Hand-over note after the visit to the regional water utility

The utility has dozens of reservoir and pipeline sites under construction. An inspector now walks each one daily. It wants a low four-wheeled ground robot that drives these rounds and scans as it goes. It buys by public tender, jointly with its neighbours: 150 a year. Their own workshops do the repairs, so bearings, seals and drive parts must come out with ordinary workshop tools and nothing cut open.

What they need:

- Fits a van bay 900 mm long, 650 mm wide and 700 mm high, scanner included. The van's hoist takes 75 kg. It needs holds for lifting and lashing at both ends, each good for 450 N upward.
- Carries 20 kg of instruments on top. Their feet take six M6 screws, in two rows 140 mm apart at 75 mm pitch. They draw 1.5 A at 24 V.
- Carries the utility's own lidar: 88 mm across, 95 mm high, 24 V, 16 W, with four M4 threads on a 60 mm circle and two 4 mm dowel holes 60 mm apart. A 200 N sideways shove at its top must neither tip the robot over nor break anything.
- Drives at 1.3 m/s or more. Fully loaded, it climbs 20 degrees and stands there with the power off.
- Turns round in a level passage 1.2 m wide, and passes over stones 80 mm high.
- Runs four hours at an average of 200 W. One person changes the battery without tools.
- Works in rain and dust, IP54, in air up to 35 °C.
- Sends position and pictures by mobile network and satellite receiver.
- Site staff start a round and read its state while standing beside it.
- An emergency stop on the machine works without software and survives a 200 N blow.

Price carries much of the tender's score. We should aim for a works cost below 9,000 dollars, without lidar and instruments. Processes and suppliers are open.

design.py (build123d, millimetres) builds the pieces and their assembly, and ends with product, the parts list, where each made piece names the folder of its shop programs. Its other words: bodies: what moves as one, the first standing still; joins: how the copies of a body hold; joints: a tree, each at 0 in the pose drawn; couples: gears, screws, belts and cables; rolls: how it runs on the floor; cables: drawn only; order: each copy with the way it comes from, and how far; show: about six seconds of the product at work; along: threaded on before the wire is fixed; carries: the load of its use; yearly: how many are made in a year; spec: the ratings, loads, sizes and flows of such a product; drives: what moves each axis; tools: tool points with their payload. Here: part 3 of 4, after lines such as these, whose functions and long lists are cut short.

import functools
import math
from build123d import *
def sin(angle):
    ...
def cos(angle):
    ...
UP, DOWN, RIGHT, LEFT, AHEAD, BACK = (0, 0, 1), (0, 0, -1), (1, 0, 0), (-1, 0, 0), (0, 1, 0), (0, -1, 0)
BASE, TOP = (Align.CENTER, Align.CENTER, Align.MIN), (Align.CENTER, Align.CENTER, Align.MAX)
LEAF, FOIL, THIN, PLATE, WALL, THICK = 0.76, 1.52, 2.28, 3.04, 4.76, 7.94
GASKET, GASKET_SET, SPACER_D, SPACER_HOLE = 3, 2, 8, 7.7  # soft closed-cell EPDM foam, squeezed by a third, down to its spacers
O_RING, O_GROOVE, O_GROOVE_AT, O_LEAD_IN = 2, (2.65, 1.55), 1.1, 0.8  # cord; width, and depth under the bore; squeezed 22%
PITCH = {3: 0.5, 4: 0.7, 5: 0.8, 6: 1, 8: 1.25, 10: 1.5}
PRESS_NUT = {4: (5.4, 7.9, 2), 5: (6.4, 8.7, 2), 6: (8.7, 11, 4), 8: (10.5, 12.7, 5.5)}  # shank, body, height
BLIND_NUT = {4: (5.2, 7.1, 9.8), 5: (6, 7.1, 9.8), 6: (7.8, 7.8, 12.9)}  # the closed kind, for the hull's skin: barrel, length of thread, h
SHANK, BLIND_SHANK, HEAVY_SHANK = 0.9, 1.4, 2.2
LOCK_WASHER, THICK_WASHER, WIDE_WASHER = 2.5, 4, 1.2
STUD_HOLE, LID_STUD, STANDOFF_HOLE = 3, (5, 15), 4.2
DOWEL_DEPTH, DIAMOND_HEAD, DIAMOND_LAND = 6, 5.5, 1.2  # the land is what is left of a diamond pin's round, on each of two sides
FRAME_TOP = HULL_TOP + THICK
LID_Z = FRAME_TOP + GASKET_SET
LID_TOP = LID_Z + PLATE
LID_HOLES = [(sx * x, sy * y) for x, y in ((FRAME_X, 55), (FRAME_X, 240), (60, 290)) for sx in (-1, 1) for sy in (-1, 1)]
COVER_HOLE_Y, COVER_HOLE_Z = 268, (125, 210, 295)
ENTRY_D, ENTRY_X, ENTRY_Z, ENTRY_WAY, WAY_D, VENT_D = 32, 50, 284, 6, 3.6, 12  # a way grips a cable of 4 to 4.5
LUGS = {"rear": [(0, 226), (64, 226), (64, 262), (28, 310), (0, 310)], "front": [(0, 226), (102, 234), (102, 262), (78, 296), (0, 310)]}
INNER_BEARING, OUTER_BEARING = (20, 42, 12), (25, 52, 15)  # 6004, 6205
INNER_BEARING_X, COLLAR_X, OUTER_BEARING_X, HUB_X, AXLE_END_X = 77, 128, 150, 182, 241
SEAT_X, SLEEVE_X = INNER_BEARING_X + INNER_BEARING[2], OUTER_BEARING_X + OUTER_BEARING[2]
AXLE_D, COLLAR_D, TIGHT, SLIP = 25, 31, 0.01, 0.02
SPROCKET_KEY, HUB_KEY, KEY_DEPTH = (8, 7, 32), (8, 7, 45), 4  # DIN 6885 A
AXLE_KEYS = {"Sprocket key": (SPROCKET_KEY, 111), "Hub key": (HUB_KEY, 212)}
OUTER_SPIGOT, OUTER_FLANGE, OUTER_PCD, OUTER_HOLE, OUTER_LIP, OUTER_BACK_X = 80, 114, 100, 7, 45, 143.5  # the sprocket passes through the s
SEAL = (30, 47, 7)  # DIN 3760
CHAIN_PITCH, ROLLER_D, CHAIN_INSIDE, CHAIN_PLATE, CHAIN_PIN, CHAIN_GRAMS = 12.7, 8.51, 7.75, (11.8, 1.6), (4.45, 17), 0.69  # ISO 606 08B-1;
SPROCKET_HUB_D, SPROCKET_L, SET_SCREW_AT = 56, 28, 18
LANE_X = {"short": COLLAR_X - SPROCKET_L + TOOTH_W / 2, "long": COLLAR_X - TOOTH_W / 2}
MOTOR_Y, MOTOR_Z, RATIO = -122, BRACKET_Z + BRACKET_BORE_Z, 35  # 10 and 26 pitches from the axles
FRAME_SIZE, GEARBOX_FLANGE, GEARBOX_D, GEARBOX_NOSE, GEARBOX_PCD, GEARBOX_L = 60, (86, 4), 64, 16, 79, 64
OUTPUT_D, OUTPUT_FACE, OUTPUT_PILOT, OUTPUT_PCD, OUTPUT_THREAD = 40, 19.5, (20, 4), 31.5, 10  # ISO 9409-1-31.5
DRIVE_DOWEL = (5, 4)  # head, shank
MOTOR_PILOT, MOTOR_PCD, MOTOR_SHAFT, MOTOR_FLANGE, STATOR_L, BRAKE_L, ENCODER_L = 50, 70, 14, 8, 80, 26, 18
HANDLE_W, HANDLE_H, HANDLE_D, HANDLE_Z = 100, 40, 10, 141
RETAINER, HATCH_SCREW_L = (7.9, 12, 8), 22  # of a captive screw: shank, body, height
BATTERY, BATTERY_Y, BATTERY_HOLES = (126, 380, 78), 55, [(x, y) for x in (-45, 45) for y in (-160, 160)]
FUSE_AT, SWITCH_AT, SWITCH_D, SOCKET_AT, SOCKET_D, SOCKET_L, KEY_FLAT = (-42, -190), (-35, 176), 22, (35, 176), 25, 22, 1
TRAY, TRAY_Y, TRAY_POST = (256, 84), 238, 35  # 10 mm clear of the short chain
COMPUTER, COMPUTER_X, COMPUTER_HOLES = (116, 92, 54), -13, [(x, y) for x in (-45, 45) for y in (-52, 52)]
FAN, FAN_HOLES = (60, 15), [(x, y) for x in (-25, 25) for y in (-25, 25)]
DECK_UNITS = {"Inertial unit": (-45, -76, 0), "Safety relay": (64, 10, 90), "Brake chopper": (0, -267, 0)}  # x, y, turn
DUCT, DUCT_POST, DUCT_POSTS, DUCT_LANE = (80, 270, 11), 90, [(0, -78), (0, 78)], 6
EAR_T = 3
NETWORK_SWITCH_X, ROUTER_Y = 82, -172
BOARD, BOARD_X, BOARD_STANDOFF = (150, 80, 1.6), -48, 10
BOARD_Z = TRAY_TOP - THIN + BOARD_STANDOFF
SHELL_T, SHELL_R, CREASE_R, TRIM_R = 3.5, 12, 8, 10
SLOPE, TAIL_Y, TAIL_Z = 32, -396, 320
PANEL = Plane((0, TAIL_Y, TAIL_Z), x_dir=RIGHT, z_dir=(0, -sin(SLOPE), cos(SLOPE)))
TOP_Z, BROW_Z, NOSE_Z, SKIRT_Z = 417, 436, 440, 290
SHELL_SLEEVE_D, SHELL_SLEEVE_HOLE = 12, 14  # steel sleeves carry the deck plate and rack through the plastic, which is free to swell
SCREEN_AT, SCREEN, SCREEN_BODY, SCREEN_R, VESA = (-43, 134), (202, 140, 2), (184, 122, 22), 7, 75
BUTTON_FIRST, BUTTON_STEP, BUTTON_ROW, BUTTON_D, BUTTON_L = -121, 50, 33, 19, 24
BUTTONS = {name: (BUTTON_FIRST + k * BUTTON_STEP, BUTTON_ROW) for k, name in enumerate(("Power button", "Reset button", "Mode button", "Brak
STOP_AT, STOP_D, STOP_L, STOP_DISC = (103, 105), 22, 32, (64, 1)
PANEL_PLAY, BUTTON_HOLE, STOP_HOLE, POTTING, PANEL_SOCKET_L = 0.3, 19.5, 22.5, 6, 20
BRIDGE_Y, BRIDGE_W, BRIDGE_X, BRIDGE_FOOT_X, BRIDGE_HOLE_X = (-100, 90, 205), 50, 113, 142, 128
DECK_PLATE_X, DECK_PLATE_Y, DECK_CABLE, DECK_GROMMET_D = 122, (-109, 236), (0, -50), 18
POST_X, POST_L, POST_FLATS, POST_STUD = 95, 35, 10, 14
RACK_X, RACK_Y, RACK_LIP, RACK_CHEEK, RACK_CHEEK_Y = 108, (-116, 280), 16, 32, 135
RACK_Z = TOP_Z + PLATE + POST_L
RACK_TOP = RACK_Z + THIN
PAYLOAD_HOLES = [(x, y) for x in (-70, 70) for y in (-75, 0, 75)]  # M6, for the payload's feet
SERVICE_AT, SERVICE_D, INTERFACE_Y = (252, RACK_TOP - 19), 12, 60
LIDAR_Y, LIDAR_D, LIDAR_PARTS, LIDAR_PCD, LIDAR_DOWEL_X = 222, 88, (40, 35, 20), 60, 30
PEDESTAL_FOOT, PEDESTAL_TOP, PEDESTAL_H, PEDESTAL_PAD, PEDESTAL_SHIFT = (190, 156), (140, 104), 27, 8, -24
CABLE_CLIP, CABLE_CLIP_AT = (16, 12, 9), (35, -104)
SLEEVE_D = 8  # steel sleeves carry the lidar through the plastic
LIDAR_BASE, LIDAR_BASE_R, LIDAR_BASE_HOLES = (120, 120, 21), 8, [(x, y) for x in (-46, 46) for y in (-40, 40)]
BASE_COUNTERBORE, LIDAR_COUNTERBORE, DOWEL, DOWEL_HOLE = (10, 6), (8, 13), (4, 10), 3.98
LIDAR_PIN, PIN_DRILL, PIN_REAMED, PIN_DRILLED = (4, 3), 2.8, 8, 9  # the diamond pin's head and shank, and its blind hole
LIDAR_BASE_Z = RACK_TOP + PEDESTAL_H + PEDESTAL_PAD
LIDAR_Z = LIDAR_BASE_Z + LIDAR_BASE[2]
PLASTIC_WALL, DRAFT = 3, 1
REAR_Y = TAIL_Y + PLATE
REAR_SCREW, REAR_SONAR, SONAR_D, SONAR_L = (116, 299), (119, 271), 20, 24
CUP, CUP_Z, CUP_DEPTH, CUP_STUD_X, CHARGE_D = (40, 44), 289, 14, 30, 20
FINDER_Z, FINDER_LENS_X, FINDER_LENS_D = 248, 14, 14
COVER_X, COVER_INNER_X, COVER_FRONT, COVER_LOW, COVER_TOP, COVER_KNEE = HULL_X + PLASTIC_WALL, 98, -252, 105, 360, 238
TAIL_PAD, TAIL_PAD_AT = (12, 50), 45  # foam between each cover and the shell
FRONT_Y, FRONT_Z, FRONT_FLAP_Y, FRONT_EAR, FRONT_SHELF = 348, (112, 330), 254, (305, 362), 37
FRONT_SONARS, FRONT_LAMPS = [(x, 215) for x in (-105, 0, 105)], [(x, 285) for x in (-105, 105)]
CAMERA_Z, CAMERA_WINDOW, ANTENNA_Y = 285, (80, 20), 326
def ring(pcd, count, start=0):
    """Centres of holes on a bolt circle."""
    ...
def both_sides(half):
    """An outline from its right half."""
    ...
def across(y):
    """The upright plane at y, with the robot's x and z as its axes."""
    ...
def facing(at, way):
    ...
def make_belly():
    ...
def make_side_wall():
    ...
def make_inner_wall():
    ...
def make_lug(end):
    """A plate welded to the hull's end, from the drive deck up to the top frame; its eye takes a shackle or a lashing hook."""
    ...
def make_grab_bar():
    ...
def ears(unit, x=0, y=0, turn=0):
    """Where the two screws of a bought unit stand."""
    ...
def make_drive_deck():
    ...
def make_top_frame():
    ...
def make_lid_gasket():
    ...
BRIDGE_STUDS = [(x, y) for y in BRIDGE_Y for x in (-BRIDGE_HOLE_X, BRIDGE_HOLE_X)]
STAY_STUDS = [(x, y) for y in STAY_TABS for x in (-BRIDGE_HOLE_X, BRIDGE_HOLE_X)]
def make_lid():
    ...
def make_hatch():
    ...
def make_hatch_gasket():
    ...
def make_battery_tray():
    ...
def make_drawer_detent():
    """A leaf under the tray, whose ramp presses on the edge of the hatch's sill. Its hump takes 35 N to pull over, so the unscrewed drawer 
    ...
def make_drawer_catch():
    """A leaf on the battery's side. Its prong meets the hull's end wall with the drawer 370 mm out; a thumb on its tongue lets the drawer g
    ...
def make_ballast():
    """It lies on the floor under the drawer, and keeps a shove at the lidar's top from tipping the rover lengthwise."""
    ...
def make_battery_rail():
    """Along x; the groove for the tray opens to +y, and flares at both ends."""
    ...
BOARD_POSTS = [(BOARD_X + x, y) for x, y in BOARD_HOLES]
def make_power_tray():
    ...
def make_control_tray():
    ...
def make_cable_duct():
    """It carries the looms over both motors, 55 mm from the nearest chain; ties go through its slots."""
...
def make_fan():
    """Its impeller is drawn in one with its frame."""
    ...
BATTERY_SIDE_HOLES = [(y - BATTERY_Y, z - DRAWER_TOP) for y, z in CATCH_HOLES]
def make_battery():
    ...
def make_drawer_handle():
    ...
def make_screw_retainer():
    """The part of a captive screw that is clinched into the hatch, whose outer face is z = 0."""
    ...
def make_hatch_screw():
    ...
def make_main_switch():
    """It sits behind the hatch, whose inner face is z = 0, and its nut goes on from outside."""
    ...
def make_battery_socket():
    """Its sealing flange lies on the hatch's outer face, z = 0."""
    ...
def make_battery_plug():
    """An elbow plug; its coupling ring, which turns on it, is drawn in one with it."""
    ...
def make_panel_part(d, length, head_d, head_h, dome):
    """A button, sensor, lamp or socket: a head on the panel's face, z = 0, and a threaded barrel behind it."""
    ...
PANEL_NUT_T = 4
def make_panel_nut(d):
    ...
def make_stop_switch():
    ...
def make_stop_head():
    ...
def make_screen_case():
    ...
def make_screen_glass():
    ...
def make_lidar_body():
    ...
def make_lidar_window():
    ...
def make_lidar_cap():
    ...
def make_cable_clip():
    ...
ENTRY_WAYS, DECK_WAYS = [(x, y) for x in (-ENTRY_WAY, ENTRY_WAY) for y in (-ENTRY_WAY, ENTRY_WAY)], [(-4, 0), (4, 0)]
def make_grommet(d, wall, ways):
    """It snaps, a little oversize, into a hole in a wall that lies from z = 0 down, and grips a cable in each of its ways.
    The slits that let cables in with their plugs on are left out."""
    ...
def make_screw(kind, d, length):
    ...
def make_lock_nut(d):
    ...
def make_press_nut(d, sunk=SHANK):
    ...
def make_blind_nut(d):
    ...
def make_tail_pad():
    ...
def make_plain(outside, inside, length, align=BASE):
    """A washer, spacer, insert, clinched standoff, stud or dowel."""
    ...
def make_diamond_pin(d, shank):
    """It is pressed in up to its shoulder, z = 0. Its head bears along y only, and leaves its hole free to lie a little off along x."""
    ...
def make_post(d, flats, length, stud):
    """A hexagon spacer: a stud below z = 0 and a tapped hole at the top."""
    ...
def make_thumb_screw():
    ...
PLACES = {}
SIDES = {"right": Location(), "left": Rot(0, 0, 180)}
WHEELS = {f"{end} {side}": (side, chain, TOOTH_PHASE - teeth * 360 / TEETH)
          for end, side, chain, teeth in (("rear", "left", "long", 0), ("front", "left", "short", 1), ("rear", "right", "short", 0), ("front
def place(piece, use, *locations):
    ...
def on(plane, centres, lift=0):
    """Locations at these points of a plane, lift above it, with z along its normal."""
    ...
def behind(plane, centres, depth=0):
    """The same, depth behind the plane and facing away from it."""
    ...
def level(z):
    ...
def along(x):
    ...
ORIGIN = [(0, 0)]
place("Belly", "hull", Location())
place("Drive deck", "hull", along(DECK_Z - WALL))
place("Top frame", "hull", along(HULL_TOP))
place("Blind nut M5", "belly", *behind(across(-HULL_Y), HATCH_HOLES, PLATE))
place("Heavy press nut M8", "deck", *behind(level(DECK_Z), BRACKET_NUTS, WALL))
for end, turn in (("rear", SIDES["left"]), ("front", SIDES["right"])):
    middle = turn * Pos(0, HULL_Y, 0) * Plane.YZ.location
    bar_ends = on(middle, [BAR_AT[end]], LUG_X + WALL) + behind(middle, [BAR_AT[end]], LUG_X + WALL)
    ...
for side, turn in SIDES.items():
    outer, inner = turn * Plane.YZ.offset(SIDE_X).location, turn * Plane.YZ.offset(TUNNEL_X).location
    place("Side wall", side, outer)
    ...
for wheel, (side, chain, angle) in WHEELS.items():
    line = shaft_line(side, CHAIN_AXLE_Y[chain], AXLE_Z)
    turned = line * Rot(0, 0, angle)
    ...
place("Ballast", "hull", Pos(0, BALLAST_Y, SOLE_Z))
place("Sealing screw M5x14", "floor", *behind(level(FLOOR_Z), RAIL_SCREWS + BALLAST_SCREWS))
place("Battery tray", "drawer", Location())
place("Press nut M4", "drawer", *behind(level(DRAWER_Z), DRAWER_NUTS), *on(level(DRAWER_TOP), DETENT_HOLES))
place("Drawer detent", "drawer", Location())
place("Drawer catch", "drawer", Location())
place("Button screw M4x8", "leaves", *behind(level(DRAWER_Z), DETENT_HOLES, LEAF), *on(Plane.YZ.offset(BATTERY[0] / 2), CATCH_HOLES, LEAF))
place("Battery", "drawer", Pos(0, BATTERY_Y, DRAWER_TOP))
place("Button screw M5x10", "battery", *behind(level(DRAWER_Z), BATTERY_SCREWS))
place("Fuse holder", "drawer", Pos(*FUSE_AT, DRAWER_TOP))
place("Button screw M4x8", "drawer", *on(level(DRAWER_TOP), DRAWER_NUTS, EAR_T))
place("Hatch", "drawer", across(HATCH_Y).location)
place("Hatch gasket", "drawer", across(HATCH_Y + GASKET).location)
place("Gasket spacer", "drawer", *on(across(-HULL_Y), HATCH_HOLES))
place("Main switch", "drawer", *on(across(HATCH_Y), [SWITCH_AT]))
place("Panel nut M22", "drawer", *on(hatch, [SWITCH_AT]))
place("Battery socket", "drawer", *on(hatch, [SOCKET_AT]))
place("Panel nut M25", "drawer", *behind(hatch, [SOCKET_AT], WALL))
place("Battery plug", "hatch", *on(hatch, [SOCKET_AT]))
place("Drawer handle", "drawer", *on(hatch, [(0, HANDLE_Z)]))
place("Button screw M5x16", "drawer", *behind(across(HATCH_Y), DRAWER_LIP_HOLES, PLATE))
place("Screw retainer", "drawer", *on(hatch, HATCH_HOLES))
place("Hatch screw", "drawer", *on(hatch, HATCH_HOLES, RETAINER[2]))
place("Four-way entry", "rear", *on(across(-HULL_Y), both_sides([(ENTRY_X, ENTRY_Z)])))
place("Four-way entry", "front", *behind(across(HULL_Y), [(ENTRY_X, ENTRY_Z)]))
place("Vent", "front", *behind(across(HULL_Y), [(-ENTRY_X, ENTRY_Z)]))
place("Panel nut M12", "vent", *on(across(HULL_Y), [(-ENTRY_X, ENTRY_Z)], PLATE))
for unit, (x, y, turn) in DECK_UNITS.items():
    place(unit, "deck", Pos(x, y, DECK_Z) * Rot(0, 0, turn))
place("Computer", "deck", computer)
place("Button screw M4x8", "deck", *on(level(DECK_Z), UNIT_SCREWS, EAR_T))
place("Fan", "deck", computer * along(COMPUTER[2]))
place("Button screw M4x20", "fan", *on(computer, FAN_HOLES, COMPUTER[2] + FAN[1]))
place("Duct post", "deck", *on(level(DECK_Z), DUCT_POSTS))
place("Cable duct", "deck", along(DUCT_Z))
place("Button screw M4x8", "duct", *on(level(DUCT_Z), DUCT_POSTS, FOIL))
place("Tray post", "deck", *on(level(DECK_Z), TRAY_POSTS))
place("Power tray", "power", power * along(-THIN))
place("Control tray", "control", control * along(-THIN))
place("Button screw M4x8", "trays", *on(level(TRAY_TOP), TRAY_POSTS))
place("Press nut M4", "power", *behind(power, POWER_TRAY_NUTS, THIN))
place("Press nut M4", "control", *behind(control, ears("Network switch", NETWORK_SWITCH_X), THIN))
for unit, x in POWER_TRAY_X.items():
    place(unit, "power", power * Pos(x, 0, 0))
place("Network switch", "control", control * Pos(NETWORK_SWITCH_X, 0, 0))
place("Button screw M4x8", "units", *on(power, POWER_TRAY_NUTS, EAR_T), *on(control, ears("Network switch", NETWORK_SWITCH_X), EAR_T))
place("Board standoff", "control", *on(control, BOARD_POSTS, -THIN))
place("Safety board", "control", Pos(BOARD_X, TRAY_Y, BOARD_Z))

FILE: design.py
place("Button screw M3x6", "board", *on(Pos(0, TRAY_Y, BOARD_Z), BOARD_POSTS, BOARD[2]))

place("Lid gasket", "lid", along(FRAME_TOP))
place("Lid", "lid", along(LID_Z))
place("Gasket spacer", "lid", *on(level(FRAME_TOP), LID_HOLES))
place("Stud M5", "lid", *on(level(LID_Z), BRIDGE_STUDS + STAY_STUDS))
place("Blind nut M4", "lid", *behind(level(LID_Z), ears("Router", 0, ROUTER_Y)))
place("Sealing screw M5x12", "lid", *on(level(LID_TOP), LID_HOLES))
place("Router", "lid", Pos(0, ROUTER_Y, LID_TOP))
place("Button screw M4x10", "router", *on(level(LID_TOP), ears("Router", 0, ROUTER_Y), EAR_T))
for k, y in enumerate(BRIDGE_Y):
    place("Bridge", k, Pos(0, y, LID_TOP))
    place("Blind nut M5", k, *behind(level(LID_TOP + BRIDGE_H), DECK_HOLES[2 * k:2 * k + 2], PLATE))
for side, flank in zip(SIDES, FLANKS):
    place("Press nut M5", f"{side} stay", *behind(flank, ORIGIN, SHELL_T + FOIL))
place("Lock nut M5", "lid", *on(level(LID_TOP), BRIDGE_STUDS, PLATE), *on(level(LID_TOP), STAY_STUDS, FOIL))

rear, rear_back, front = across(TAIL_Y), across(REAR_Y), across(FRONT_Y)
place("Right cover", "right", Location())
place("Left cover", "left", Location())
place("Insert M5", "right", *on(rear_back, REAR_SCREWS[:1]))
place("Insert M5", "left", *on(rear_back, REAR_SCREWS[1:]))
cover_seats = [facing((way[0] * COVER_X, -COVER_HOLE_Y, z), way) for way in (RIGHT, LEFT) for z in COVER_HOLE_Z]
place("Wide washer M5", "covers", *cover_seats)
place("Button screw M5x14", "covers", *[seat * along(WIDE_WASHER) for seat in cover_seats])
place("Rear plate", "rear", rear_back.location)
place("Stud M3", "rear", *behind(rear, CUP_STUDS + FINDER_STUDS))
place("Lock nut M3", "rear", *behind(rear_back, CUP_STUDS + FINDER_STUDS, EAR_T))
place("Socket cup", "rear", *on(rear_back, [(0, CUP_Z)]))
place("Charge socket", "rear", *on(rear_back, [(0, CUP_Z)], -CUP_DEPTH))
place("Panel nut M20", "charge", *behind(rear_back, [(0, CUP_Z)], CUP_DEPTH + PLASTIC_WALL))
place("Range finder", "rear", *behind(rear_back, [(0, FINDER_Z)]))
place("Black screw M5x10", "rear", *on(rear, REAR_SCREWS))
place("Sonar", "rear", *on(rear, REAR_SONARS))
place("Panel nut M20", "rear", *behind(rear_back, REAR_SONARS, PLASTIC_WALL))
place("Front panel", "front", Location())
place("Sonar", "front", *behind(front, FRONT_SONARS))
place("Lamp", "front", *behind(front, FRONT_LAMPS))
place("Panel nut M20", "front", *on(front, FRONT_SONARS + FRONT_LAMPS, THIN))
place("Stud M3", "front", *on(front, CAMERA_STUDS), *on(level(FRONT_Z[1]), ANTENNA_STUDS, -THIN))
place("Depth camera", "front", *on(front, [(0, CAMERA_Z)], THIN))
place("Antenna", "front", Pos(0, ANTENNA_Y, FRONT_Z[1]))
place("Lock nut M3", "front", *on(front, CAMERA_STUDS, THIN + EAR_T), *on(level(FRONT_Z[1]), ANTENNA_STUDS, EAR_T))
place("Button screw M5x12", "front", *[facing((way[0] * FRONT_X, COVER_HOLE_Y, z), way) for way in (RIGHT, LEFT) for z in COVER_HOLE_Z])

screen = on(PANEL, [SCREEN_AT])[0]
place("Shell", "shell", Location())
place("Tail pad", "shell", *behind(PANEL, both_sides([(COVER_X - PLASTIC_WALL / 2, TAIL_PAD_AT)]), SHELL_T))
place("Screen case", "shell", screen)
place("Screen glass", "shell", screen)
place("Screen clamp", "shell", screen * along(-SCREEN_BODY[2]))
place("Button screw M4x8", "screen", *behind(screen, VESA_HOLES, SCREEN_BODY[2] + FOIL))
for button, at in BUTTONS.items():
    place(button, "shell", *on(PANEL, [at]))
place("Panel nut M19", "shell", *behind(PANEL, BUTTONS.values(), SHELL_T))
place("Stop disc", "shell", *on(PANEL, [STOP_AT]))
place("Stop switch", "shell", *on(PANEL, [STOP_AT], STOP_DISC[1]))
place("Stop head", "shell", *on(PANEL, [STOP_AT], STOP_DISC[1]))
place("Panel nut M22", "shell", *behind(PANEL, [STOP_AT], SHELL_T))
place("Wide washer M5", "flanks", *[flank.location for flank in FLANKS])
place("Black screw M5x10", "flanks", *[flank.location * along(WIDE_WASHER) for flank in FLANKS])

interface = behind(level(RACK_Z), [(0, INTERFACE_Y)])[0] * Rot(0, 0, 180)
SOCKETS = {"Service socket": facing((-RACK_X, *SERVICE_AT), LEFT), "Payload socket": facing((RACK_X, *SERVICE_AT), RIGHT)}
base = Pos(0, LIDAR_Y, LIDAR_BASE_Z)
place("Shell sleeve", "top", *on(level(TOP_Z - SHELL_T), DECK_HOLES))
place("Deck plate", "top", along(TOP_Z))
place("Deck grommet", "top", Pos(*DECK_CABLE, TOP_Z + PLATE))
place("Button screw M5x14", "top", *on(level(TOP_Z + PLATE), DECK_HOLES[4:]))
place("Rack post", "top", *on(level(TOP_Z + PLATE), POSTS))
place("Rack", "rack", along(RACK_TOP))
place("Thumb screw", "rack", *on(level(RACK_TOP), POSTS))
place("Press nut M5", "rack", *behind(level(RACK_Z), PEDESTAL_SCREWS))
place("Stud M3", "rack", *behind(level(RACK_TOP), ears("Lidar interface", 0, INTERFACE_Y)))
place("Lidar interface", "rack", interface)
place("Lock nut M3", "rack", *behind(level(RACK_Z), ears("Lidar interface", 0, INTERFACE_Y), EAR_T))
place("Press nut M6", "rack", *behind(level(RACK_Z), PAYLOAD_HOLES))
for socket, cheek in SOCKETS.items():
    place(socket, "rack", cheek)
    place("Panel nut M12", "rack", *behind(cheek, ORIGIN, THIN))
place("Cable clip", "rack", Pos(*CABLE_CLIP_AT, RACK_TOP))
place("Pedestal", "rack", Pos(0, LIDAR_Y, RACK_TOP))
place("Pedestal sleeve", "rack", *on(level(RACK_TOP), PEDESTAL_SCREWS))
place("Lidar base", "lidar", base)
place("Dowel", "lidar", *on(base, LIDAR_DOWELS[:1], LIDAR_BASE[2] - DOWEL_DEPTH))
place("Diamond pin", "lidar", *on(base, LIDAR_DOWELS[1:], LIDAR_BASE[2]))  # its lands stand across the line to the dowel
place("Cap screw M4x16", "lidar", *behind(base, LIDAR_HOLES, -LIDAR_COUNTERBORE[1]))
place("Cap screw M5x55", "rack", *on(base, LIDAR_BASE_HOLES, LIDAR_BASE[2] - BASE_COUNTERBORE[1]))
for k, piece in enumerate(("Lidar body", "Lidar window", "Lidar cap")):
    place(piece, "lidar", Pos(0, LIDAR_Y, LIDAR_Z + sum(LIDAR_PARTS[:k])))


def every(piece, shape):
    return [at * shape for group in PLACES[piece].values() for at in group]


if __name__ == "__main__":
    assembly = Compound(children=[
        *every("Belly", make_belly()),  # Belly
        *every("Side wall", make_side_wall()),  # Side wall
        *every("Inner wall", make_inner_wall()),  # Inner wall
        *every("Drive deck", make_drive_deck()),  # Drive deck
        *every("Top frame", make_top_frame()),  # Top frame
        *every("Rear lug", make_lug("rear")),  # Rear lug
        *every("Front lug", make_lug("front")),  # Front lug
        *every("Grab bar", make_grab_bar()),  # Grab bar
        *every("Lid gasket", make_lid_gasket()),  # Lid gasket
        *every("Lid", make_lid()),  # Lid
        *every("Hatch", make_hatch()),  # Hatch
        *every("Hatch gasket", make_hatch_gasket()),  # Hatch gasket
        *every("Battery tray", make_battery_tray()),  # Battery tray
        *every("Battery rail", make_battery_rail()),  # Battery rail
        *every("Drawer detent", make_drawer_detent()),  # Drawer detent
        *every("Drawer catch", make_drawer_catch()),  # Drawer catch
        *every("Ballast", make_ballast()),  # Ballast
        *every("Power tray", make_power_tray()),  # Power tray
        *every("Control tray", make_control_tray()),  # Control tray
        *every("Cable duct", make_cable_duct()),  # Cable duct
        *every("Safety board", make_safety_board()),  # Safety board
        *every("Axle", make_axle()),  # Axle
        *every("Inner housing", make_inner_housing()),  # Inner housing
        *every("Outer housing", make_outer_housing()),  # Outer housing
        *every("Seal carrier", make_seal_carrier()),  # Seal carrier
        *every("Hub", make_hub()),  # Hub
        *every("Hub washer", make_hub_washer()),  # Hub washer
        *every("Motor bracket", make_motor_bracket()),  # Motor bracket
        *every("Bracket shim", make_bracket_shim()),  # Bracket shim
        *every("Drive sprocket", make_drive_sprocket()),  # Drive sprocket
        *every("Shell", make_shell()),  # Shell
        *every("Screen clamp", make_screen_clamp()),  # Screen clamp
        *every("Bridge", make_bridge()),  # Bridge
        *every("Shell stay", make_shell_stay()),  # Shell stay
        *every("Deck plate", make_deck_plate()),  # Deck plate
        *every("Rack", make_rack()),  # Rack
        *every("Pedestal", make_pedestal()),  # Pedestal
        *every("Lidar base", make_lidar_base()),  # Lidar base
        *every("Rear plate", make_rear_plate()),  # Rear plate
        *every("Socket cup", make_socket_cup()),  # Socket cup
        *every("Right cover", make_right_cover()),  # Right cover
        *every("Left cover", make_left_cover()),  # Left cover
        *every("Front panel", make_front_panel()),  # Front panel
        *every("Tyre", make_tyre()),  # Tyre
        *every("Outer rim", make_rim(1)),  # Outer rim
        *every("Inner rim", make_rim(-1)),  # Inner rim
        *every("Valve", make_valve()),  # Valve
        *every("Inner bearing inner ring", make_bearing_ring(INNER_BEARING, False)),  # Inner bearing inner ring
        *every("Inner bearing outer ring", make_bearing_ring(INNER_BEARING, True)),  # Inner bearing outer ring
        *every("Outer bearing inner ring", make_bearing_ring(OUTER_BEARING, False)),  # Outer bearing inner ring
        *every("Outer bearing outer ring", make_bearing_ring(OUTER_BEARING, True)),  # Outer bearing outer ring
        *every("Shaft seal", make_shaft_seal()),  # Shaft seal
        *every("Housing O-ring", make_o_ring(OUTER_SPIGOT)),  # Housing O-ring
        *every("Carrier O-ring", make_o_ring(OUTER_BEARING[1])),  # Carrier O-ring
        *every("Seal sleeve", make_tube(SEAL[0], AXLE_D, HUB_X - SLEEVE_X)),  # Seal sleeve
        *every("Sprocket key", make_key(SPROCKET_KEY)),  # Sprocket key
        *every("Hub key", make_key(HUB_KEY)),  # Hub key
        *every("Axle sprocket", make_axle_sprocket()),  # Axle sprocket
        *every("Long chain", make_chain("long")),  # Long chain
        *every("Short chain", make_chain("short")),  # Short chain
        *every("Gearbox case", make_gearbox_case()),  # Gearbox case
        *every("Gearbox output", make_gearbox_output()),  # Gearbox output
        *every("Gearbox input", make_gearbox_input()),  # Gearbox input
        *every("Motor stator", make_motor_stator()),  # Motor stator
        *every("Motor rotor", make_motor_rotor()),  # Motor rotor
        *every("Motor brake", make_motor_brake()),  # Motor brake
        *every("Motor encoder", make_motor_encoder()),  # Motor encoder
        *every("Motor driver", make_motor_driver()),  # Motor driver
        *every("Computer", make_computer()),  # Computer
        *every("Fan", make_fan()),  # Fan
        *every("Battery", make_battery()),  # Battery
        *every("Drawer handle", make_drawer_handle()),  # Drawer handle
        *every("Screw retainer", make_screw_retainer()),  # Screw retainer
        *every("Hatch screw", make_hatch_screw()),  # Hatch screw

        *every("Main switch", make_main_switch()),  # Main switch
        *every("Stop switch", make_stop_switch()),  # Stop switch
        *every("Stop head", make_stop_head()),  # Stop head
        *every("Screen case", make_screen_case()),  # Screen case
        *every("Screen glass", make_screen_glass()),  # Screen glass
        *every("Lidar body", make_lidar_body()),  # Lidar body
        *every("Lidar window", make_lidar_window()),  # Lidar window
        *every("Lidar cap", make_lidar_cap()),  # Lidar cap
        *every("Converter", make_unit("Converter")),  # Converter
        *every("Distribution block", make_unit("Distribution block")),  # Distribution block
        *every("Contactor", make_unit("Contactor")),  # Contactor
        *every("Safety relay", make_unit("Safety relay")),  # Safety relay
        *every("Brake chopper", make_unit("Brake chopper")),  # Brake chopper
        *every("Network switch", make_unit("Network switch")),  # Network switch
        *every("Router", make_unit("Router")),  # Router
        *every("Inertial unit", make_unit("Inertial unit")),  # Inertial unit
        *every("Fuse holder", make_unit("Fuse holder")),  # Fuse holder
        *every("Battery socket", make_battery_socket()),  # Battery socket
        *every("Battery plug", make_battery_plug()),  # Battery plug
        *every("Antenna", make_unit("Antenna")),  # Antenna
        *every("Lidar interface", make_unit("Lidar interface")),  # Lidar interface
        *every("Depth camera", make_unit("Depth camera")),  # Depth camera
        *every("Range finder", make_unit("Range finder")),  # Range finder
        *every("Power button", make_panel_part(BUTTON_D, BUTTON_L, 23, 3, 1.5)),  # Power button
        *every("Reset button", make_panel_part(BUTTON_D, BUTTON_L, 23, 3, 1.5)),  # Reset button
        *every("Mode button", make_panel_part(BUTTON_D, BUTTON_L, 23, 3, 1.5)),  # Mode button
        *every("Brake button", make_panel_part(BUTTON_D, BUTTON_L, 23, 3, 1.5)),  # Brake button
        *every("Stop disc", make_plain(STOP_DISC[0], STOP_D + PANEL_PLAY, STOP_DISC[1])),  # Stop disc
        *every("Sonar", make_panel_part(SONAR_D, SONAR_L, 28, 7, 4)),  # Sonar
        *every("Lamp", make_panel_part(SONAR_D, SONAR_L, 40, 8, 4)),  # Lamp
        *every("Charge socket", make_panel_part(CHARGE_D, PANEL_SOCKET_L, 30, 8, 2)),  # Charge socket
        *every("Service socket", make_panel_part(SERVICE_D, PANEL_SOCKET_L, 19, 7, 2)),  # Service socket
        *every("Payload socket", make_panel_part(SERVICE_D, PANEL_SOCKET_L, 19, 7, 2)),  # Payload socket
        *every("Vent", make_panel_part(VENT_D, 16, 17, 6, 2)),  # Vent
        *every("Panel nut M12", make_panel_nut(12)),  # Panel nut M12
        *every("Panel nut M19", make_panel_nut(19)),  # Panel nut M19
        *every("Panel nut M20", make_panel_nut(20)),  # Panel nut M20
        *every("Panel nut M22", make_panel_nut(22)),  # Panel nut M22
        *every("Panel nut M25", make_panel_nut(25)),  # Panel nut M25
        *every("Four-way entry", make_grommet(ENTRY_D, PLATE, ENTRY_WAYS)),  # Four-way entry
        *every("Deck grommet", make_grommet(DECK_GROMMET_D, PLATE, DECK_WAYS)),  # Deck grommet
        *every("Cable clip", make_cable_clip()),  # Cable clip
        *every("Tail pad", make_tail_pad()),  # Tail pad
        *every("Duct post", make_post(4, 7, DUCT_POST, 6)),  # Duct post
        *every("Tray post", make_post(4, 7, TRAY_POST, 6)),  # Tray post
        *every("Rack post", make_post(5, POST_FLATS, POST_L, POST_STUD)),  # Rack post
        *every("Thumb screw", make_thumb_screw()),  # Thumb screw
        *every("Cap screw M4x12", make_screw("ISO4762", 4, 12)),  # Cap screw M4x12
        *every("Cap screw M4x16", make_screw("ISO4762", 4, 16)),  # Cap screw M4x16
        *every("Cap screw M5x16", make_screw("ISO4762", 5, 16)),  # Cap screw M5x16
        *every("Flange screw M5x16", make_screw("ISO4762", 5, 16)),  # Flange screw M5x16
        *every("Cap screw M5x55", make_screw("ISO4762", 5, 55)),  # Cap screw M5x55
        *every("Cap screw M6x40", make_screw("ISO4762", 6, 40)),  # Cap screw M6x40
        *every("Cap screw M8x25", make_screw("ISO4762", 8, 25)),  # Cap screw M8x25
        *every("Cap screw M10x25", make_screw("ISO4762", 10, 25)),  # Cap screw M10x25
        *every("Button screw M3x6", make_screw("ISO7380", 3, 6)),  # Button screw M3x6
        *every("Button screw M4x8", make_screw("ISO7380", 4, 8)),  # Button screw M4x8
        *every("Button screw M4x10", make_screw("ISO7380", 4, 10)),  # Button screw M4x10
        *every("Button screw M4x20", make_screw("ISO7380", 4, 20)),  # Button screw M4x20
        *every("Button screw M5x10", make_screw("ISO7380", 5, 10)),  # Button screw M5x10
        *every("Button screw M5x12", make_screw("ISO7380", 5, 12)),  # Button screw M5x12
        *every("Button screw M5x14", make_screw("ISO7380", 5, 14)),  # Button screw M5x14
        *every("Button screw M5x16", make_screw("ISO7380", 5, 16)),  # Button screw M5x16
        *every("Sealing screw M5x12", make_screw("ISO7380", 5, 12)),  # Sealing screw M5x12
        *every("Sealing screw M5x14", make_screw("ISO7380", 5, 14)),  # Sealing screw M5x14
        *every("Black screw M5x10", make_screw("ISO7380", 5, 10)),  # Black screw M5x10
        *every("Bolt M6x16", make_screw("ISO4017", 6, 16)),  # Bolt M6x16
        *every("Bolt M8x20", make_screw("ISO4017", 8, 20)),  # Bolt M8x20
        *every("Set screw M6x10", make_screw("ISO4026", 6, 10)),  # Set screw M6x10
        *every("Lock nut M3", make_lock_nut(3)),  # Lock nut M3
        *every("Lock nut M5", make_lock_nut(5)),  # Lock nut M5
        *every("Lock nut M6", make_lock_nut(6)),  # Lock nut M6
        *every("Press nut M4", make_press_nut(4)),  # Press nut M4
        *every("Press nut M5", make_press_nut(5)),  # Press nut M5
        *every("Press nut M6", make_press_nut(6)),  # Press nut M6
        *every("Heavy press nut M8", make_press_nut(8, HEAVY_SHANK)),  # Heavy press nut M8
        *every("Blind nut M4", make_blind_nut(4)),  # Blind nut M4
        *every("Blind nut M5", make_blind_nut(5)),  # Blind nut M5
        *every("Blind nut M6", make_blind_nut(6)),  # Blind nut M6
        *every("Lock washer M6", make_plain(13.5, 6.5, LOCK_WASHER)),  # Lock washer M6
        *every("Lock washer M8", make_plain(16.6, 8.7, LOCK_WASHER)),  # Lock washer M8
        *every("Lock washer M10", make_plain(21, 10.7, LOCK_WASHER)),  # Lock washer M10
        *every("Thick washer M8", make_plain(21, 8.4, THICK_WASHER)),  # Thick washer M8
        *every("Wide washer M5", make_plain(15, 5.3, WIDE_WASHER)),  # Wide washer M5
        *every("Gasket spacer", make_plain(SPACER_D, 5.3, GASKET_SET)),  # Gasket spacer
        *every("Pedestal sleeve", make_plain(SLEEVE_D, 5.3, PEDESTAL_H + PEDESTAL_PAD)),  # Pedestal sleeve
        *every("Shell sleeve", make_plain(SHELL_SLEEVE_D, 5.3, SHELL_T)),  # Shell sleeve
        *every("Insert M5", make_plain(6, 5, 8, TOP)),  # Insert M5
        *every("Board standoff", make_plain(STANDOFF_HOLE, 3, BOARD_STANDOFF)),  # Board standoff
        *every("Stud M3", make_plain(STUD_HOLE, 0, 10)),  # Stud M3
        *every("Stud M5", make_plain(LID_STUD[0], 0, LID_STUD[1])),  # Stud M5
        *every("Dowel", make_plain(DOWEL[0], 0, DOWEL[1])),  # Dowel
        *every("Diamond pin", make_diamond_pin(*LIDAR_PIN)),  # Diamond pin
        *every("Drive dowel", make_diamond_pin(*DRIVE_DOWEL)),  # Drive dowel
    ])

# ======== The product

def copies(piece, *uses):
    """Names of a piece's copies, for these uses or for all."""
    listed = [use for use, group in PLACES[piece].items() for _ in group]
    return [f"{piece}-{k + 1}" for k, use in enumerate(listed) if use in uses or not uses]


def one(piece, use=None):
    return (copies(piece) if use is None else copies(piece, use))[0]


def where(copy):
    piece, _, number = copy.rpartition("-")
    return [at for group in PLACES[piece].values() for at in group][int(number) - 1]


def numbers(vector):
    return [round(v, 4) + 0.0 for v in vector]


def heading(at, way=UP):
    return numbers((at * Pos(way)).position - at.position)


def put(piece, *uses, way=None, travel=60):
    """Steps for these copies. Without a way, each comes in along its own z axis."""
    lots = {}
    for copy in copies(piece, *uses):
        lots.setdefault(tuple(way or heading(where(copy))), []).append(copy)
    return [{"put": names, "from": list(along), "travel": travel} for along, names in lots.items()]


def group(name, steps, way=None, travel=0, path=None):
    """What is built on the bench, and the way it then goes in."""
    return [{"group": name, "steps": steps}, {"put": [f"@{name}"], **({"path": path} if path else {"from": list(way), "travel": travel} if way else {})}]


def start(*names):
    return [{"put": list(names)}]


def together(names, way, travel):
    return [{"put": names, "from": list(way), "travel": travel}]


def joined(piece, use, host, how="press"):
    return [[copy, host, how] for copy in copies(piece, use)]


def made(folder, material, finish, **more):
    return {"folder": folder, "material": material, "finish": finish, **more}


def bought(name, material, finish, grams=None, threads=None):
    return {"bought": name, "material": material, "finish": finish, **({"grams": grams} if grams else {}), **({"threads": threads} if threads else {})}


def female(d, centres, z0, z1, pitch=None):
    return [{"male": False, "d": d, "pitch": pitch or PITCH[d], "from": [x, y, z0], "to": [x, y, z1]} for x, y in centres]


def male(d, z0, z1, pitch=None):
    return [{**female(d, ORIGIN, z0, z1, pitch)[0], "male": True}]


def tapped_from(d, mouth, floor):
    return {"male": False, "d": d, "pitch": PITCH[d], "from": numbers(mouth), "to": numbers(floor)}


SHEET, BAR, STEEL, STAINLESS, EPDM = "aluminium 5052-H32", "aluminium 6061-T6", "steel C45", "stainless steel 303", "rubber EPDM"
SPRING_STRIP = "stainless spring steel 301"
GREY, BLACK, CLEAR_ANODISED = "#b4bcc9 plastic", "#17171a paint", "aluminium"
MOTOR = "brushless servo motor 48 V 400 W 3000 rpm 1.27 N m, 60 frame, with 24 V spring brake 1 N m 6 W and 2500-line encoder"
GEARBOX = "planetary gearbox 35:1, size 64, 44 N m, 70 N m peak, ISO 9409-1-31.5 output flange on taper rollers for 120 N m of tilt"
LIDAR = "spinning lidar, 32 channels, 360 degrees, 24 V 16 W, IP68"
SCREEN_UNIT = "touch screen 8 inch (172 x 108), panel mount, 12 V 6 W, closed case with a sealed plug, IP65 all round"
POTTED = "potted with moulded-on leads, IP67 front and back"
STOP_UNIT = f"emergency stop button 22 mm, 40 mm mushroom, two NC contacts 24 V 3 A, {POTTED}"
CAPTIVE_SCREW = "captive knurled panel screw M5 with self-clinching retainer"
FINE = {12: 1, 19: 1, 20: 1.5, 22: 1.5, 25: 1.5}

PIECES = {
    "Belly": made("belly", SHEET, BLACK),
    "Side wall": made("side_wall", SHEET, BLACK),
    "Inner wall": made("inner_wall", SHEET, BLACK),
    "Drive deck": made("drive_deck", SHEET, BLACK),
    "Top frame": made("top_frame", SHEET, BLACK),
    "Rear lug": made("rear_lug", SHEET, BLACK),
    "Front lug": made("front_lug", SHEET, BLACK),
    "Grab bar": made("grab_bar", BAR, "black anodised aluminium"),
    "Lid gasket": made("lid_gasket", "foam", "black rubber"),
    "Lid": made("lid", SHEET, BLACK),
    "Hatch": made("hatch", SHEET, BLACK),
    "Hatch gasket": made("hatch_gasket", "foam", "black rubber"),
    "Battery tray": made("battery_tray", SHEET, CLEAR_ANODISED),
    "Battery rail": made("battery_rail", "acetal (POM)", "white plastic"),
    "Drawer detent": made("drawer_detent", SPRING_STRIP, "stainless steel", flexible=True),
    "Drawer catch": made("drawer_catch", SPRING_STRIP, "stainless steel", flexible=True),
    "Ballast": made("ballast", STEEL, "zinc steel"),
    "Power tray": made("power_tray", SHEET, CLEAR_ANODISED),
    "Control tray": made("control_tray", SHEET, CLEAR_ANODISED),
    "Cable duct": made("cable_duct", SHEET, CLEAR_ANODISED),
    "Safety board": made("safety_board", "FR4", "green plastic"),
    "Axle": made("axle", "alloy steel 42CrMo4", "blackened steel"),
    "Inner housing": made("inner_housing", BAR, CLEAR_ANODISED),
    "Outer housing": made("outer_housing", BAR, CLEAR_ANODISED),
    "Seal carrier": made("seal_carrier", BAR, CLEAR_ANODISED),
    "Hub": made("hub", BAR, "black anodised aluminium"),
    "Hub washer": made("hub_washer", STEEL, "black zinc steel"),
    "Motor bracket": made("motor_bracket", BAR, CLEAR_ANODISED),
    "Bracket shim": made("bracket_shim", SHEET, CLEAR_ANODISED),
    "Drive sprocket": made("drive_sprocket", STEEL, "blackened steel"),
    "Shell": made("shell", "ASA", "#e6ebf2 plastic"),
    "Screen clamp": made("screen_clamp", SHEET, CLEAR_ANODISED),
    "Bridge": made("bridge", SHEET, CLEAR_ANODISED),
    "Shell stay": made("shell_stay", SHEET, BLACK),
    "Deck plate": made("deck_plate", SHEET, BLACK),
    "Rack": made("rack", SHEET, "#d3dce8 paint"),
    "Pedestal": made("pedestal", "ASA", "#d3dce8 plastic"),
    "Lidar base": made("lidar_base", BAR, CLEAR_ANODISED),
    "Rear plate": made("rear_plate", SHEET, "#c9d2df paint"),
    "Socket cup": made("socket_cup", "PA12", "#c9d2df paint"),
    "Right cover": made("right_cover", "ASA", GREY),
    "Left cover": made("left_cover", "ASA", GREY),
    "Front panel": made("front_panel", SHEET, BLACK),
    "Tyre": bought("pneumatic tyre 13 x 4.00-6, block tread, with tube", "rubber NR", "#2b2a2d rubber", 2200),
    "Outer rim": bought("split steel rim 3.00-6, outer half", "steel DC01", BLACK),
    "Inner rim": bought("split steel rim 3.00-6, inner half", "steel DC01", BLACK),
    "Valve": bought("90 degree Schrader valve TR87 of the tyre's tube, with cap", EPDM, "black rubber"),
    **{f"{which} bearing {part} ring": {"bought": f"BEARING {number}"} for which, number in (("Inner", 6004), ("Outer", 6205)) for part in ("inner", "outer")},
    "Shaft seal": bought("double-lip shaft seal DIN 3760 AS 30 x 47 x 7", "rubber NBR", "black rubber"),
    **{f"{which} O-ring": {"bought": f"ORING {bore - 2 * O_RING}x{O_RING}"} for which, bore in (("Housing", OUTER_SPIGOT), ("Carrier", OUTER_BEARING[1]))},
    "Seal sleeve": bought("hardened and ground inner ring IR 25 x 30 x 17", "bearing steel 100Cr6", "steel"),
    **{name: bought("parallel key DIN 6885 A {} x {} x {}".format(*key), STEEL, "steel") for name, (key, _) in AXLE_KEYS.items()},
    "Axle sprocket": bought("sprocket 08B-1, 18 hardened teeth, bore 25 with keyway and two M6 holes", STEEL, "blackened steel", threads=[
        tapped_from(6, *[(r * cos(angle), r * sin(angle), SET_SCREW_AT) for r in (BARREL_R, seat + 0.3)]) for angle, seat in SET_SCREWS]),
    **{f"{which.title()} chain": bought(f"self-lubricating roller chain ISO 606 08B-1, 18 kN, {links} links with a connecting link", STEEL, "steel", round(links * CHAIN_PITCH * CHAIN_GRAMS))
       for which in LANE_X for links in [len(chain_pins(which))]},
    "Gearbox case": bought(GEARBOX, STEEL, "#3a3f47 paint", 900, female(5, ring(MOTOR_PCD, 4, 45), -GEARBOX_L, 12 - GEARBOX_L)),
    "Gearbox output": bought(GEARBOX, STEEL, "steel", 540, female(5, OUTPUT_HOLES, OUTPUT_FACE, OUTPUT_FACE - OUTPUT_THREAD)),
    "Gearbox input": bought(GEARBOX, STEEL, "steel", 70),
    "Motor stator": bought(MOTOR, BAR, BLACK, 950),
    "Motor rotor": bought(MOTOR, STEEL, "steel", 380),
    "Motor brake": bought(MOTOR, STEEL, "zinc steel", 380),
    "Motor encoder": bought(MOTOR, "PC", "black plastic", 60),
    "Motor driver": bought("servo driver 48 V 15 A, 30 A peak, CANopen, two-channel safe torque off", BAR, "#27415f paint", 320),
    "Computer": bought("conduction-cooled computer 24 V 30 W with solid-state disk and CAN, rated for vehicle vibration and 70 C", BAR, "#44474d paint", 1000,
                       female(4, FAN_HOLES, COMPUTER[2], COMPUTER[2] - 8)),
    "Fan": bought("ball-bearing fan 60 x 60 x 15, 24 V 1.5 W", "PBT-GF30", "black plastic", 45),
    "Battery": bought("lithium-ion battery 48 V 20 Ah, 13S4P, with carry strap, thermistor, BMS protection and a fused 10 A charge lead behind a blocking diode", BAR,
                      "#1f4f9c paint", 6500, female(5, BATTERY_HOLES, 0, 10) + [tapped_from(4, *[(BATTERY[0] / 2 - depth, y, z) for depth in (0, 10)]) for y, z in BATTERY_SIDE_HOLES]),
    "Drawer handle": bought("bow handle 10 mm, 100 mm centres, M5, with sealing washers in its feet", BAR, "black anodised aluminium", threads=female(5, both_sides([(HANDLE_W / 2, 0)]), 0, 11)),
    "Screw retainer": bought(CAPTIVE_SCREW, STAINLESS, "stainless steel"),
    "Hatch screw": bought(CAPTIVE_SCREW, STAINLESS, "#1d1d26 plastic", 12, male(5, -HATCH_SCREW_L + 10, -HATCH_SCREW_L)),
    "Main switch": bought("battery main switch 58 V 50 A, with panel seal, IP67", "PA6-GF30 V0", "black plastic", 80, male(SWITCH_D, 0, 12, FINE[22])),
    "Converter": bought("DC converter 48 V to 24 V 240 W, fused, three outputs, remote on/off, 1 mA when off", BAR, CLEAR_ANODISED, 230),
    "Distribution block": bought("distribution block 58 V 80 A with minus bar, two fuses 20 A and two fuses 10 A", "PA6-GF30 V0", "grey plastic", 80),
    "Contactor": bought("contactor 48 V 100 A, coil 24 V 4 W, with mirror contact, precharge relay and resistor", "PA6-GF30 V0", "black plastic", 220),
    "Safety relay": bought("two-channel safety relay 24 V 2 W, PL e, cross-fault detection, monitored reset, three 6 A contacts", "PA6-GF30 V0", "#e4d24a plastic", 180),
    "Brake chopper": bought("brake chopper 56 V with its 10 ohm resistor and thermal cut-out, 300 W for 60 s on a metal plate", BAR, CLEAR_ANODISED, 130),
    "Network switch": bought("Ethernet switch 24 V 3 W with passive PoE", BAR, "#44474d paint", 130),
    "Router": bought("LTE, Wi-Fi and radio router with GNSS receiver, PoE 24 V 5 W, IP65", "ASA", "grey plastic", 170),
    "Inertial unit": bought("inertial measurement unit, USB 5 V 0.3 W", BAR, "#c8641e paint", 25),
    "Fuse holder": bought("MIDI fuse holder with fuse 58 V 40 A", "PA6-GF30 V0", "black plastic", 35),
    "Battery socket": bought("keyed four-pole panel socket M25, 58 V 50 A, IP67", "PA6-GF30 V0", "black plastic", 35, male(SOCKET_D, 0, -14, FINE[25]) + male(22, 15, 3, FINE[22])),
    "Battery plug": bought("keyed four-pole elbow plug, 58 V 50 A, IP67", "PA6-GF30 V0", "black plastic", 55, female(22, ORIGIN, 3, 16, FINE[22])),
    "Antenna": bought("GNSS patch antenna, IP67", "ASA", "black plastic", 50),
    "Lidar interface": bought("lidar interface box, PoE 24 V 1 W, IP65", BAR, "#44474d paint", 120),
    "Depth camera": bought("stereo depth camera, USB 5 V 2 W, IP65", BAR, "#44474d paint", 110),
    "Range finder": bought("infrared range finder, 24 V 0.5 W, RS-485, IP65", "PC", "black plastic", 25),
    "Stop switch": bought(STOP_UNIT, "PA6-GF30 V0", "#e4d24a plastic", 30, male(STOP_D, 0, -18, FINE[22])),
    "Stop head": bought(STOP_UNIT, "PC", "#e0303c plastic", 15),
    "Stop disc": bought("yellow legend disc for a 22 mm stop button", "PC", "#ecdc58 plastic"),
    "Screen case": bought(SCREEN_UNIT, BAR, "#2c3442 paint", 620, female(4, VESA_HOLES, -SCREEN_BODY[2], 9 - SCREEN_BODY[2])),
    "Screen glass": bought(SCREEN_UNIT, "glass", "#5c7fc8 plastic", 70),
    "Lidar body": bought(LIDAR, BAR, CLEAR_ANODISED, 330, female(4, LIDAR_HOLES, 0, 11)),
    "Lidar window": bought(LIDAR, "PC", "#0c0c10 plastic", 160),
    "Lidar cap": bought(LIDAR, BAR, CLEAR_ANODISED, 90),
    **{name: bought(f"push button 19 mm, 24 V 2 A, {POTTED}", "PA6", f"{colour} plastic", 18, male(BUTTON_D, 0, -14, FINE[19]))
       for name, colour in zip(BUTTONS, ("#2f6b55", "#1f3d4a", "#8a7a45", "#1d1d26"))},
    "Sonar": bought(f"ultrasonic sensor M20, 24 V 0.5 W, RS-485, {POTTED}", "PBT-GF30", "#e6ebf2 plastic", 25, male(SONAR_D, 0, -16, FINE[20])),
    "Lamp": bought(f"LED lamp M20, 24 V 3 W, {POTTED}", BAR, "#f4f1dc plastic", 40, male(SONAR_D, 0, -16, FINE[20])),
    "Charge socket": bought(f"keyed charge socket M20 with cap, 58 V 10 A, {POTTED}", "PA6", "black plastic", 20, male(CHARGE_D, 0, -13, FINE[20])),
    "Service socket": bought(f"Ethernet socket M12 with cap, {POTTED}", "PA6", "black plastic", 12, male(SERVICE_D, 0, -13, FINE[12])),
    "Payload socket": bought(f"three-pole power socket M12 with cap, 24 V 4 A, {POTTED}", "PA6", "black plastic", 12, male(SERVICE_D, 0, -13, FINE[12])),
    **{f"Panel nut M{d}": bought(f"panel nut M{d} x {pitch}", "PA6-GF30", "black plastic", threads=female(d, ORIGIN, 0, PANEL_NUT_T, pitch)) for d, pitch in FINE.items()},
    "Vent": bought("membrane breather vent M12 with O-ring, IP67", "PA6", "black plastic", 3, male(VENT_D, 0, -9, FINE[12])),
    "Four-way entry": bought("split snap-in cable entry grommet 32 mm for a 3 mm wall, four ways, IP54", EPDM, "black rubber"),
    "Deck grommet": bought("split snap-in cable grommet 18 mm, two ways", EPDM, "black rubber"),
    "Cable clip": bought("self-adhesive cable clip for 4.5 mm", "PA6", "black plastic"),
    "Tail pad": bought("self-adhesive EPDM foam pad 50 x 12 x 3", "foam", "black rubber"),
    **{name: bought(f"hexagon spacer M{d} x {length}, male-female", STAINLESS, "stainless steel", threads=male(d, 0, -stud) + female(d, ORIGIN, length, length - depth))
       for name, d, length, stud, depth in (("Tray post", 4, TRAY_POST, 6, 9), ("Duct post", 4, DUCT_POST, 6, 9), ("Rack post", 5, POST_L, POST_STUD, 12))},
    "Thumb screw": bought("knurled thumb screw DIN 464 M5 x 10 with a nylon locking patch", STAINLESS, "#77787c steel", threads=male(5, 0, -10)),
    **{name: {"bought": f"{standard} {name.split()[-1]}", "finish": finish} for name in PLACES for kind, standard, finish in (
        ("Cap screw", "ISO4762", "stainless steel"), ("Button screw", "ISO7380", "stainless steel"), ("Black screw", "ISO7380", "black zinc steel"),
        ("Flange screw", "ISO4762", "blackened steel"), ("Bolt", "ISO4017", "zinc steel"), ("Set screw", "ISO4026", "blackened steel"),
        ("Lock nut", "ISO10511", "zinc steel"), ("Press nut", "CLINCH", "stainless steel")) if name.startswith(kind)},
    **{f"Sealing screw M5x{length}": bought(f"sealing button screw M5 x {length} with a captive O-ring under its head", "stainless steel 304", "stainless steel", threads=male(5, 0, -length))
       for length in (12, 14)},
    **{f"Blind nut M{d}": bought(f"closed-end self-clinching nut M{d}", STAINLESS, "stainless steel", threads=female(d, ORIGIN, -BLIND_SHANK, thread - BLIND_SHANK))
       for d, (_, thread, _) in BLIND_NUT.items()},
    "Heavy press nut M8": bought("self-clinching nut M8", STEEL, "zinc steel", threads=female(8, ORIGIN, -HEAVY_SHANK, PRESS_NUT[8][2])),
    **{f"Lock washer M{d}": bought(f"wide wedge-locking washer pair M{d}", STEEL, "black zinc steel") for d in (6, 8, 10)},
    "Thick washer M8": bought("thick washer DIN 7349 M8", STEEL, "zinc steel"),
    "Gasket spacer": bought("spacer 8 x 5.3 x 2", STAINLESS, "stainless steel"),
    "Pedestal sleeve": bought("spacer 8 x 5.3 x 35", STAINLESS, "stainless steel"),
    "Shell sleeve": bought("spacer 12 x 5.3 x 3.5", STAINLESS, "stainless steel"),
    "Wide washer M5": bought("wide washer ISO 7093 M5", "stainless steel 304", "#55606c steel"),
    "Insert M5": {"bought": "INSERT M5x8"},
    "Board standoff": {"bought": "STANDOFF M3x10"},
    "Stud M3": {"bought": "STUD M3x10"},
    "Stud M5": {"bought": "STUD M5x15"},
    "Dowel": {"bought": "ISO2338 4x10"},
    **{name: bought(f"shouldered diamond locating pin, head {d} g6, shank {shank} m6, hardened and ground", "stainless steel 420", "stainless steel")
       for name, (d, shank) in (("Diamond pin", LIDAR_PIN), ("Drive dowel", DRIVE_DOWEL))},
}

TURNS_WITH_WHEEL = ("Axle", *AXLE_KEYS, "Axle sprocket", "Set screw M6x10", "Inner bearing inner ring", "Outer bearing inner ring", "Seal sleeve", "Hub", "Hub washer",
                    "Lock washer M10", "Cap screw M10x25", "Tyre", "Outer rim", "Inner rim", "Valve", "Lock washer M8", "Bolt M8x20", "Bolt M6x16", "Lock nut M6")
TURNS_WITH_SIDE = {"drive": ("Gearbox output", "Drive sprocket", "Drive dowel", "Flange screw M5x16"), "rotor": ("Motor rotor", "Gearbox input")}
BODIES = {"hull": [one("Belly")],
          **{f"{wheel} wheel": [copy for piece in TURNS_WITH_WHEEL for copy in copies(piece, wheel)] for wheel in WHEELS},
          **{f"{side} {body}": [copy for piece in pieces for copy in copies(piece, side)] for side in SIDES for body, pieces in TURNS_WITH_SIDE.items()}}


def hinge(body):
    """Every axis points left, so that a positive turn drives ahead."""
    return {"name": body, "type": "hinge", "on": "hull", "moves": body, "at": numbers(where(BODIES[body][0]).position), "axis": list(LEFT)}


COUPLES = [
    *[{"follows": f"{wheel} wheel", "drive": f"{side} drive", "between": [one("Axle sprocket", wheel), one("Drive sprocket", side)], "belt": one(f"{chain.title()} chain", side)}
      for wheel, (side, chain, _) in WHEELS.items()],
    *[{"follows": f"{side} rotor", "drive": f"{side} drive", "ratio": RATIO, "between": [one("Gearbox input", side), one("Gearbox output", side)], "unit": True} for side in SIDES],
]

# The hull is TIG welded, with tight seams all round its skin. Press nuts, blind nuts, studs and standoffs are clinched:
# the sheet flows into an undercut behind a knurled ring, which isn't drawn
JOINS = [
    [one("Top frame"), one("Belly"), "weld"], [one("Drive deck"), one("Belly"), "weld"],
    *[join for end in LUGS for join in joined(f"{end.title()} lug", end, one("Belly"), "weld")],
    [one("Screen glass"), one("Screen case"), "glue"], *joined("Tail pad", "shell", one("Shell"), "glue"), [one("Cable clip"), one("Rack"), "glue"],
    *[join for side in SIDES for join in (
        [one("Inner wall", side), one("Belly"), "weld"], [one("Drive deck"), one("Inner wall", side), "weld"],
        [one("Side wall", side), one("Belly"), "weld"], [one("Top frame"), one("Side wall", side), "weld"],
        *joined("Blind nut M6", side, one("Side wall", side)), *joined("Blind nut M5", side, one("Side wall", side)), *joined("Press nut M5", f"{side} stay", one("Shell stay", side)),
        *joined("Insert M5", side, one(f"{side.title()} cover")),  # knurled, and melted in with a hot tip
        *joined("Drive dowel", side, one("Drive sprocket", side)))],
    *[join for wheel in WHEELS for join in (
        [one("Inner bearing outer ring", wheel), one("Inner housing", wheel), "press"], [one("Outer bearing inner ring", wheel), one("Axle", wheel), "press"],
        [one("Shaft seal", wheel), one("Seal carrier", wheel), "press"],
        [one("Valve", wheel), one("Outer rim", wheel), "snap"])],  # it belongs to the tyre's tube, which isn't drawn, and is pulled through the rim
    *[join for piece, use, host in (
        ("Blind nut M5", "belly", "Belly"), ("Heavy press nut M8", "deck", "Drive deck"), ("Screw retainer", "drawer", "Hatch"), ("Press nut M4", "drawer", "Battery tray"),
        ("Press nut M4", "power", "Power tray"), ("Press nut M4", "control", "Control tray"), ("Board standoff", "control", "Control tray"), ("Stud M5", "lid", "Lid"),
        ("Blind nut M4", "lid", "Lid"), ("Stud M3", "rear", "Rear plate"), ("Stud M3", "front", "Front panel"), ("Stud M3", "rack", "Rack"), ("Press nut M5", "rack", "Rack"),
        ("Press nut M6", "rack", "Rack"), ("Dowel", "lidar", "Lidar base"), ("Diamond pin", "lidar", "Lidar base")) for join in joined(piece, use, one(host))],
    *[join for k in range(len(BRIDGE_Y)) for join in joined("Blind nut M5", k, one("Bridge", k))],
    *[[copy, one(host), "snap"] for piece, host in (("Four-way entry", "Belly"), ("Deck grommet", "Deck plate")) for copy in copies(piece)],
]
# A clinch alone isn't watertight, so sealant is wicked in round every nut and stud in the hull's skin once its sheet is coated
JOINS += [[clinched, sheet, "glue"] for clinched, sheet, _ in JOINS if clinched.startswith(("Blind nut", "Stud")) and sheet.startswith(("Belly", "Side wall", "Lid-"))]
OUT = {"right": RIGHT, "left": LEFT}
IN = {"right": LEFT, "left": RIGHT}


def with_nuts(name, copy, *nuts):
    """A sheet with its press nuts, studs and standoffs."""
    return {"group": name, "steps": [*start(copy), *[step for piece, use in nuts for step in put(piece, use, travel=15)]]}


def bring(name, way, travel):
    return {"put": [f"@{name}"], "from": list(way), "travel": travel}


def rings(which, use):
    return [one(f"{which} bearing {part} ring", use) for part in ("inner", "outer")]

def hull_steps():
    steps = [*start(one("Belly")), *put("Blind nut M5", "belly", travel=15), *put("Inner wall", way=UP, travel=230)]
    steps += [with_nuts("deck", one("Drive deck"), ("Heavy press nut M8", "deck")), bring("deck", UP, 120)]
    for side in SIDES:
        steps += [with_nuts(f"{side} wall", one("Side wall", side), ("Blind nut M6", side), ("Blind nut M5", side)), bring(f"{side} wall", OUT[side], 40)]
    steps += [*put("Top frame", travel=30), *put("Rear lug", way=BACK, travel=20), *put("Front lug", way=AHEAD, travel=20)]
    for side in SIDES:
        inward = IN[side][0] * 20
        steps += [{"put": copies("Battery rail", side), "path": [[inward, 0, 0], [0, 0, 30], [0, -700, 0]]}]
    steps += [{"put": [one("Ballast")], "path": [[0, 0, 20], [0, -700, 0]]}]
    return [*steps, *put("Sealing screw M5x14"), *put("Four-way entry", travel=15), *put("Vent", travel=20), *put("Panel nut M12", "vent", travel=20)]


def key_step(wheel, key):
    return put(key, wheel, way=heading(where(one("Axle", wheel)), RIGHT), travel=15)


def axle_steps(wheel):
    """All goes in straight through the side wall: the inner housing, then the axle with its outer housing and sprocket, built on the bench."""
    out, back = OUT[WHEELS[wheel][0]], IN[WHEELS[wheel][0]]
    return [*group(f"{wheel} inner housing", [*start(one("Inner housing", wheel)), *together(rings("Inner", wheel), out, 20)], out, 100),
            *put("Button screw M4x10", wheel, travel=90),
            *group(f"{wheel} axle", [*start(one("Axle", wheel)), *together(rings("Outer", wheel), out, 100), *put("Outer housing", wheel, way=back, travel=100),
                                     *put("Housing O-ring", wheel, way=back, travel=80), *key_step(wheel, "Sprocket key"), *put("Axle sprocket", wheel, way=back),
                                     *put("Set screw M6x10", wheel, travel=30)], out, 120)]


def bar_steps(end, way):
    return [*put("Grab bar", end, way=way), *put("Lock washer M8", end, travel=20), *put("Bolt M8x20", end, travel=30)]


def wheel_steps(wheel):
    """The key takes the torque; the end screw only clamps hub, sleeve and bearing against the axle's collar."""
    out, back = OUT[WHEELS[wheel][0]], IN[WHEELS[wheel][0]]
    return [*put("Seal sleeve", wheel, travel=90), *key_step(wheel, "Hub key"), *put("Hub", wheel, travel=90), *put("Hub washer", wheel),
            *put("Lock washer M10", wheel), *put("Cap screw M10x25", wheel),
            *group(f"{wheel} tyre", [*start(one("Outer rim", wheel)), *put("Valve", wheel, travel=12), *put("Tyre", wheel, way=back, travel=110), *put("Inner rim", wheel, way=back, travel=80),
                                     *put("Bolt M6x16", wheel), *put("Lock nut M6", wheel)], out, 130), *put("Lock washer M8", wheel), *put("Bolt M8x20", wheel)]


def drive_steps(side):
    out, back = OUT[side], IN[side]
    gearbox, motor = [one(f"Gearbox {part}", side) for part in ("case", "output", "input")], [one(f"Motor {part}", side) for part in ("stator", "rotor", "brake", "encoder")]
    return [*put("Bracket shim", side, travel=130),
            *group(f"{side} gearmotor", [*start(one("Motor bracket", side)), *together(gearbox, back, 130), *put("Cap screw M4x12", side, travel=80),
                                         *together(motor, back, 60), *put("Cap screw M5x16", side, travel=140),
                                         *group(f"{side} sprocket", [*start(one("Drive sprocket", side)), *put("Drive dowel", side, way=back, travel=15)], out, 30),
                                         *put("Flange screw M5x16", side)], UP, 130),
            *put("Thick washer M8", side, travel=110), *put("Cap screw M8x25", side, travel=130)]


def sub(name, first, *steps):
    return {"group": name, "steps": [*start(*first), *[step for lot in steps for step in lot]]}


# Screws into metal that have no lock washer, lock nut or patch, and the set screws, go in with medium thread lock, which isn't drawn
ORDER = [
    *hull_steps(),
    *[step for wheel in WHEELS for step in axle_steps(wheel)],
    *[step for wheel in WHEELS for step in (
        *group(f"{wheel} seal", [*start(one("Seal carrier", wheel)), *put("Shaft seal", wheel, travel=15), *put("Carrier O-ring", wheel, way=IN[WHEELS[wheel][0]], travel=10)],
               OUT[WHEELS[wheel][0]], 90), *put("Lock washer M6", wheel), *put("Cap screw M6x40", wheel))],
    *[step for side in SIDES for step in drive_steps(side)],
    # Each chain is fed open round its axle's sprocket by turning the axle, and closed with its connecting link on top of the drive sprocket
    *[{"put": [copy], "in_place": "threaded"} for chain in ("Short chain", "Long chain") for copy in copies(chain)],
    *[step for unit in ("Motor driver", *DECK_UNITS, "Computer") for step in put(unit, travel=120)], *put("Button screw M4x8", "deck", travel=120),
    *put("Fan"), *put("Button screw M4x20"), *put("Tray post", travel=120), *put("Duct post", travel=120), *put("Cable duct"), *put("Button screw M4x8", "duct"),
    with_nuts("power tray", one("Power tray"), ("Press nut M4", "power")), bring("power tray", UP, 80),
    with_nuts("control tray", one("Control tray"), ("Press nut M4", "control"), ("Board standoff", "control")), bring("control tray", UP, 80),
    *put("Button screw M4x8", "trays", travel=80),
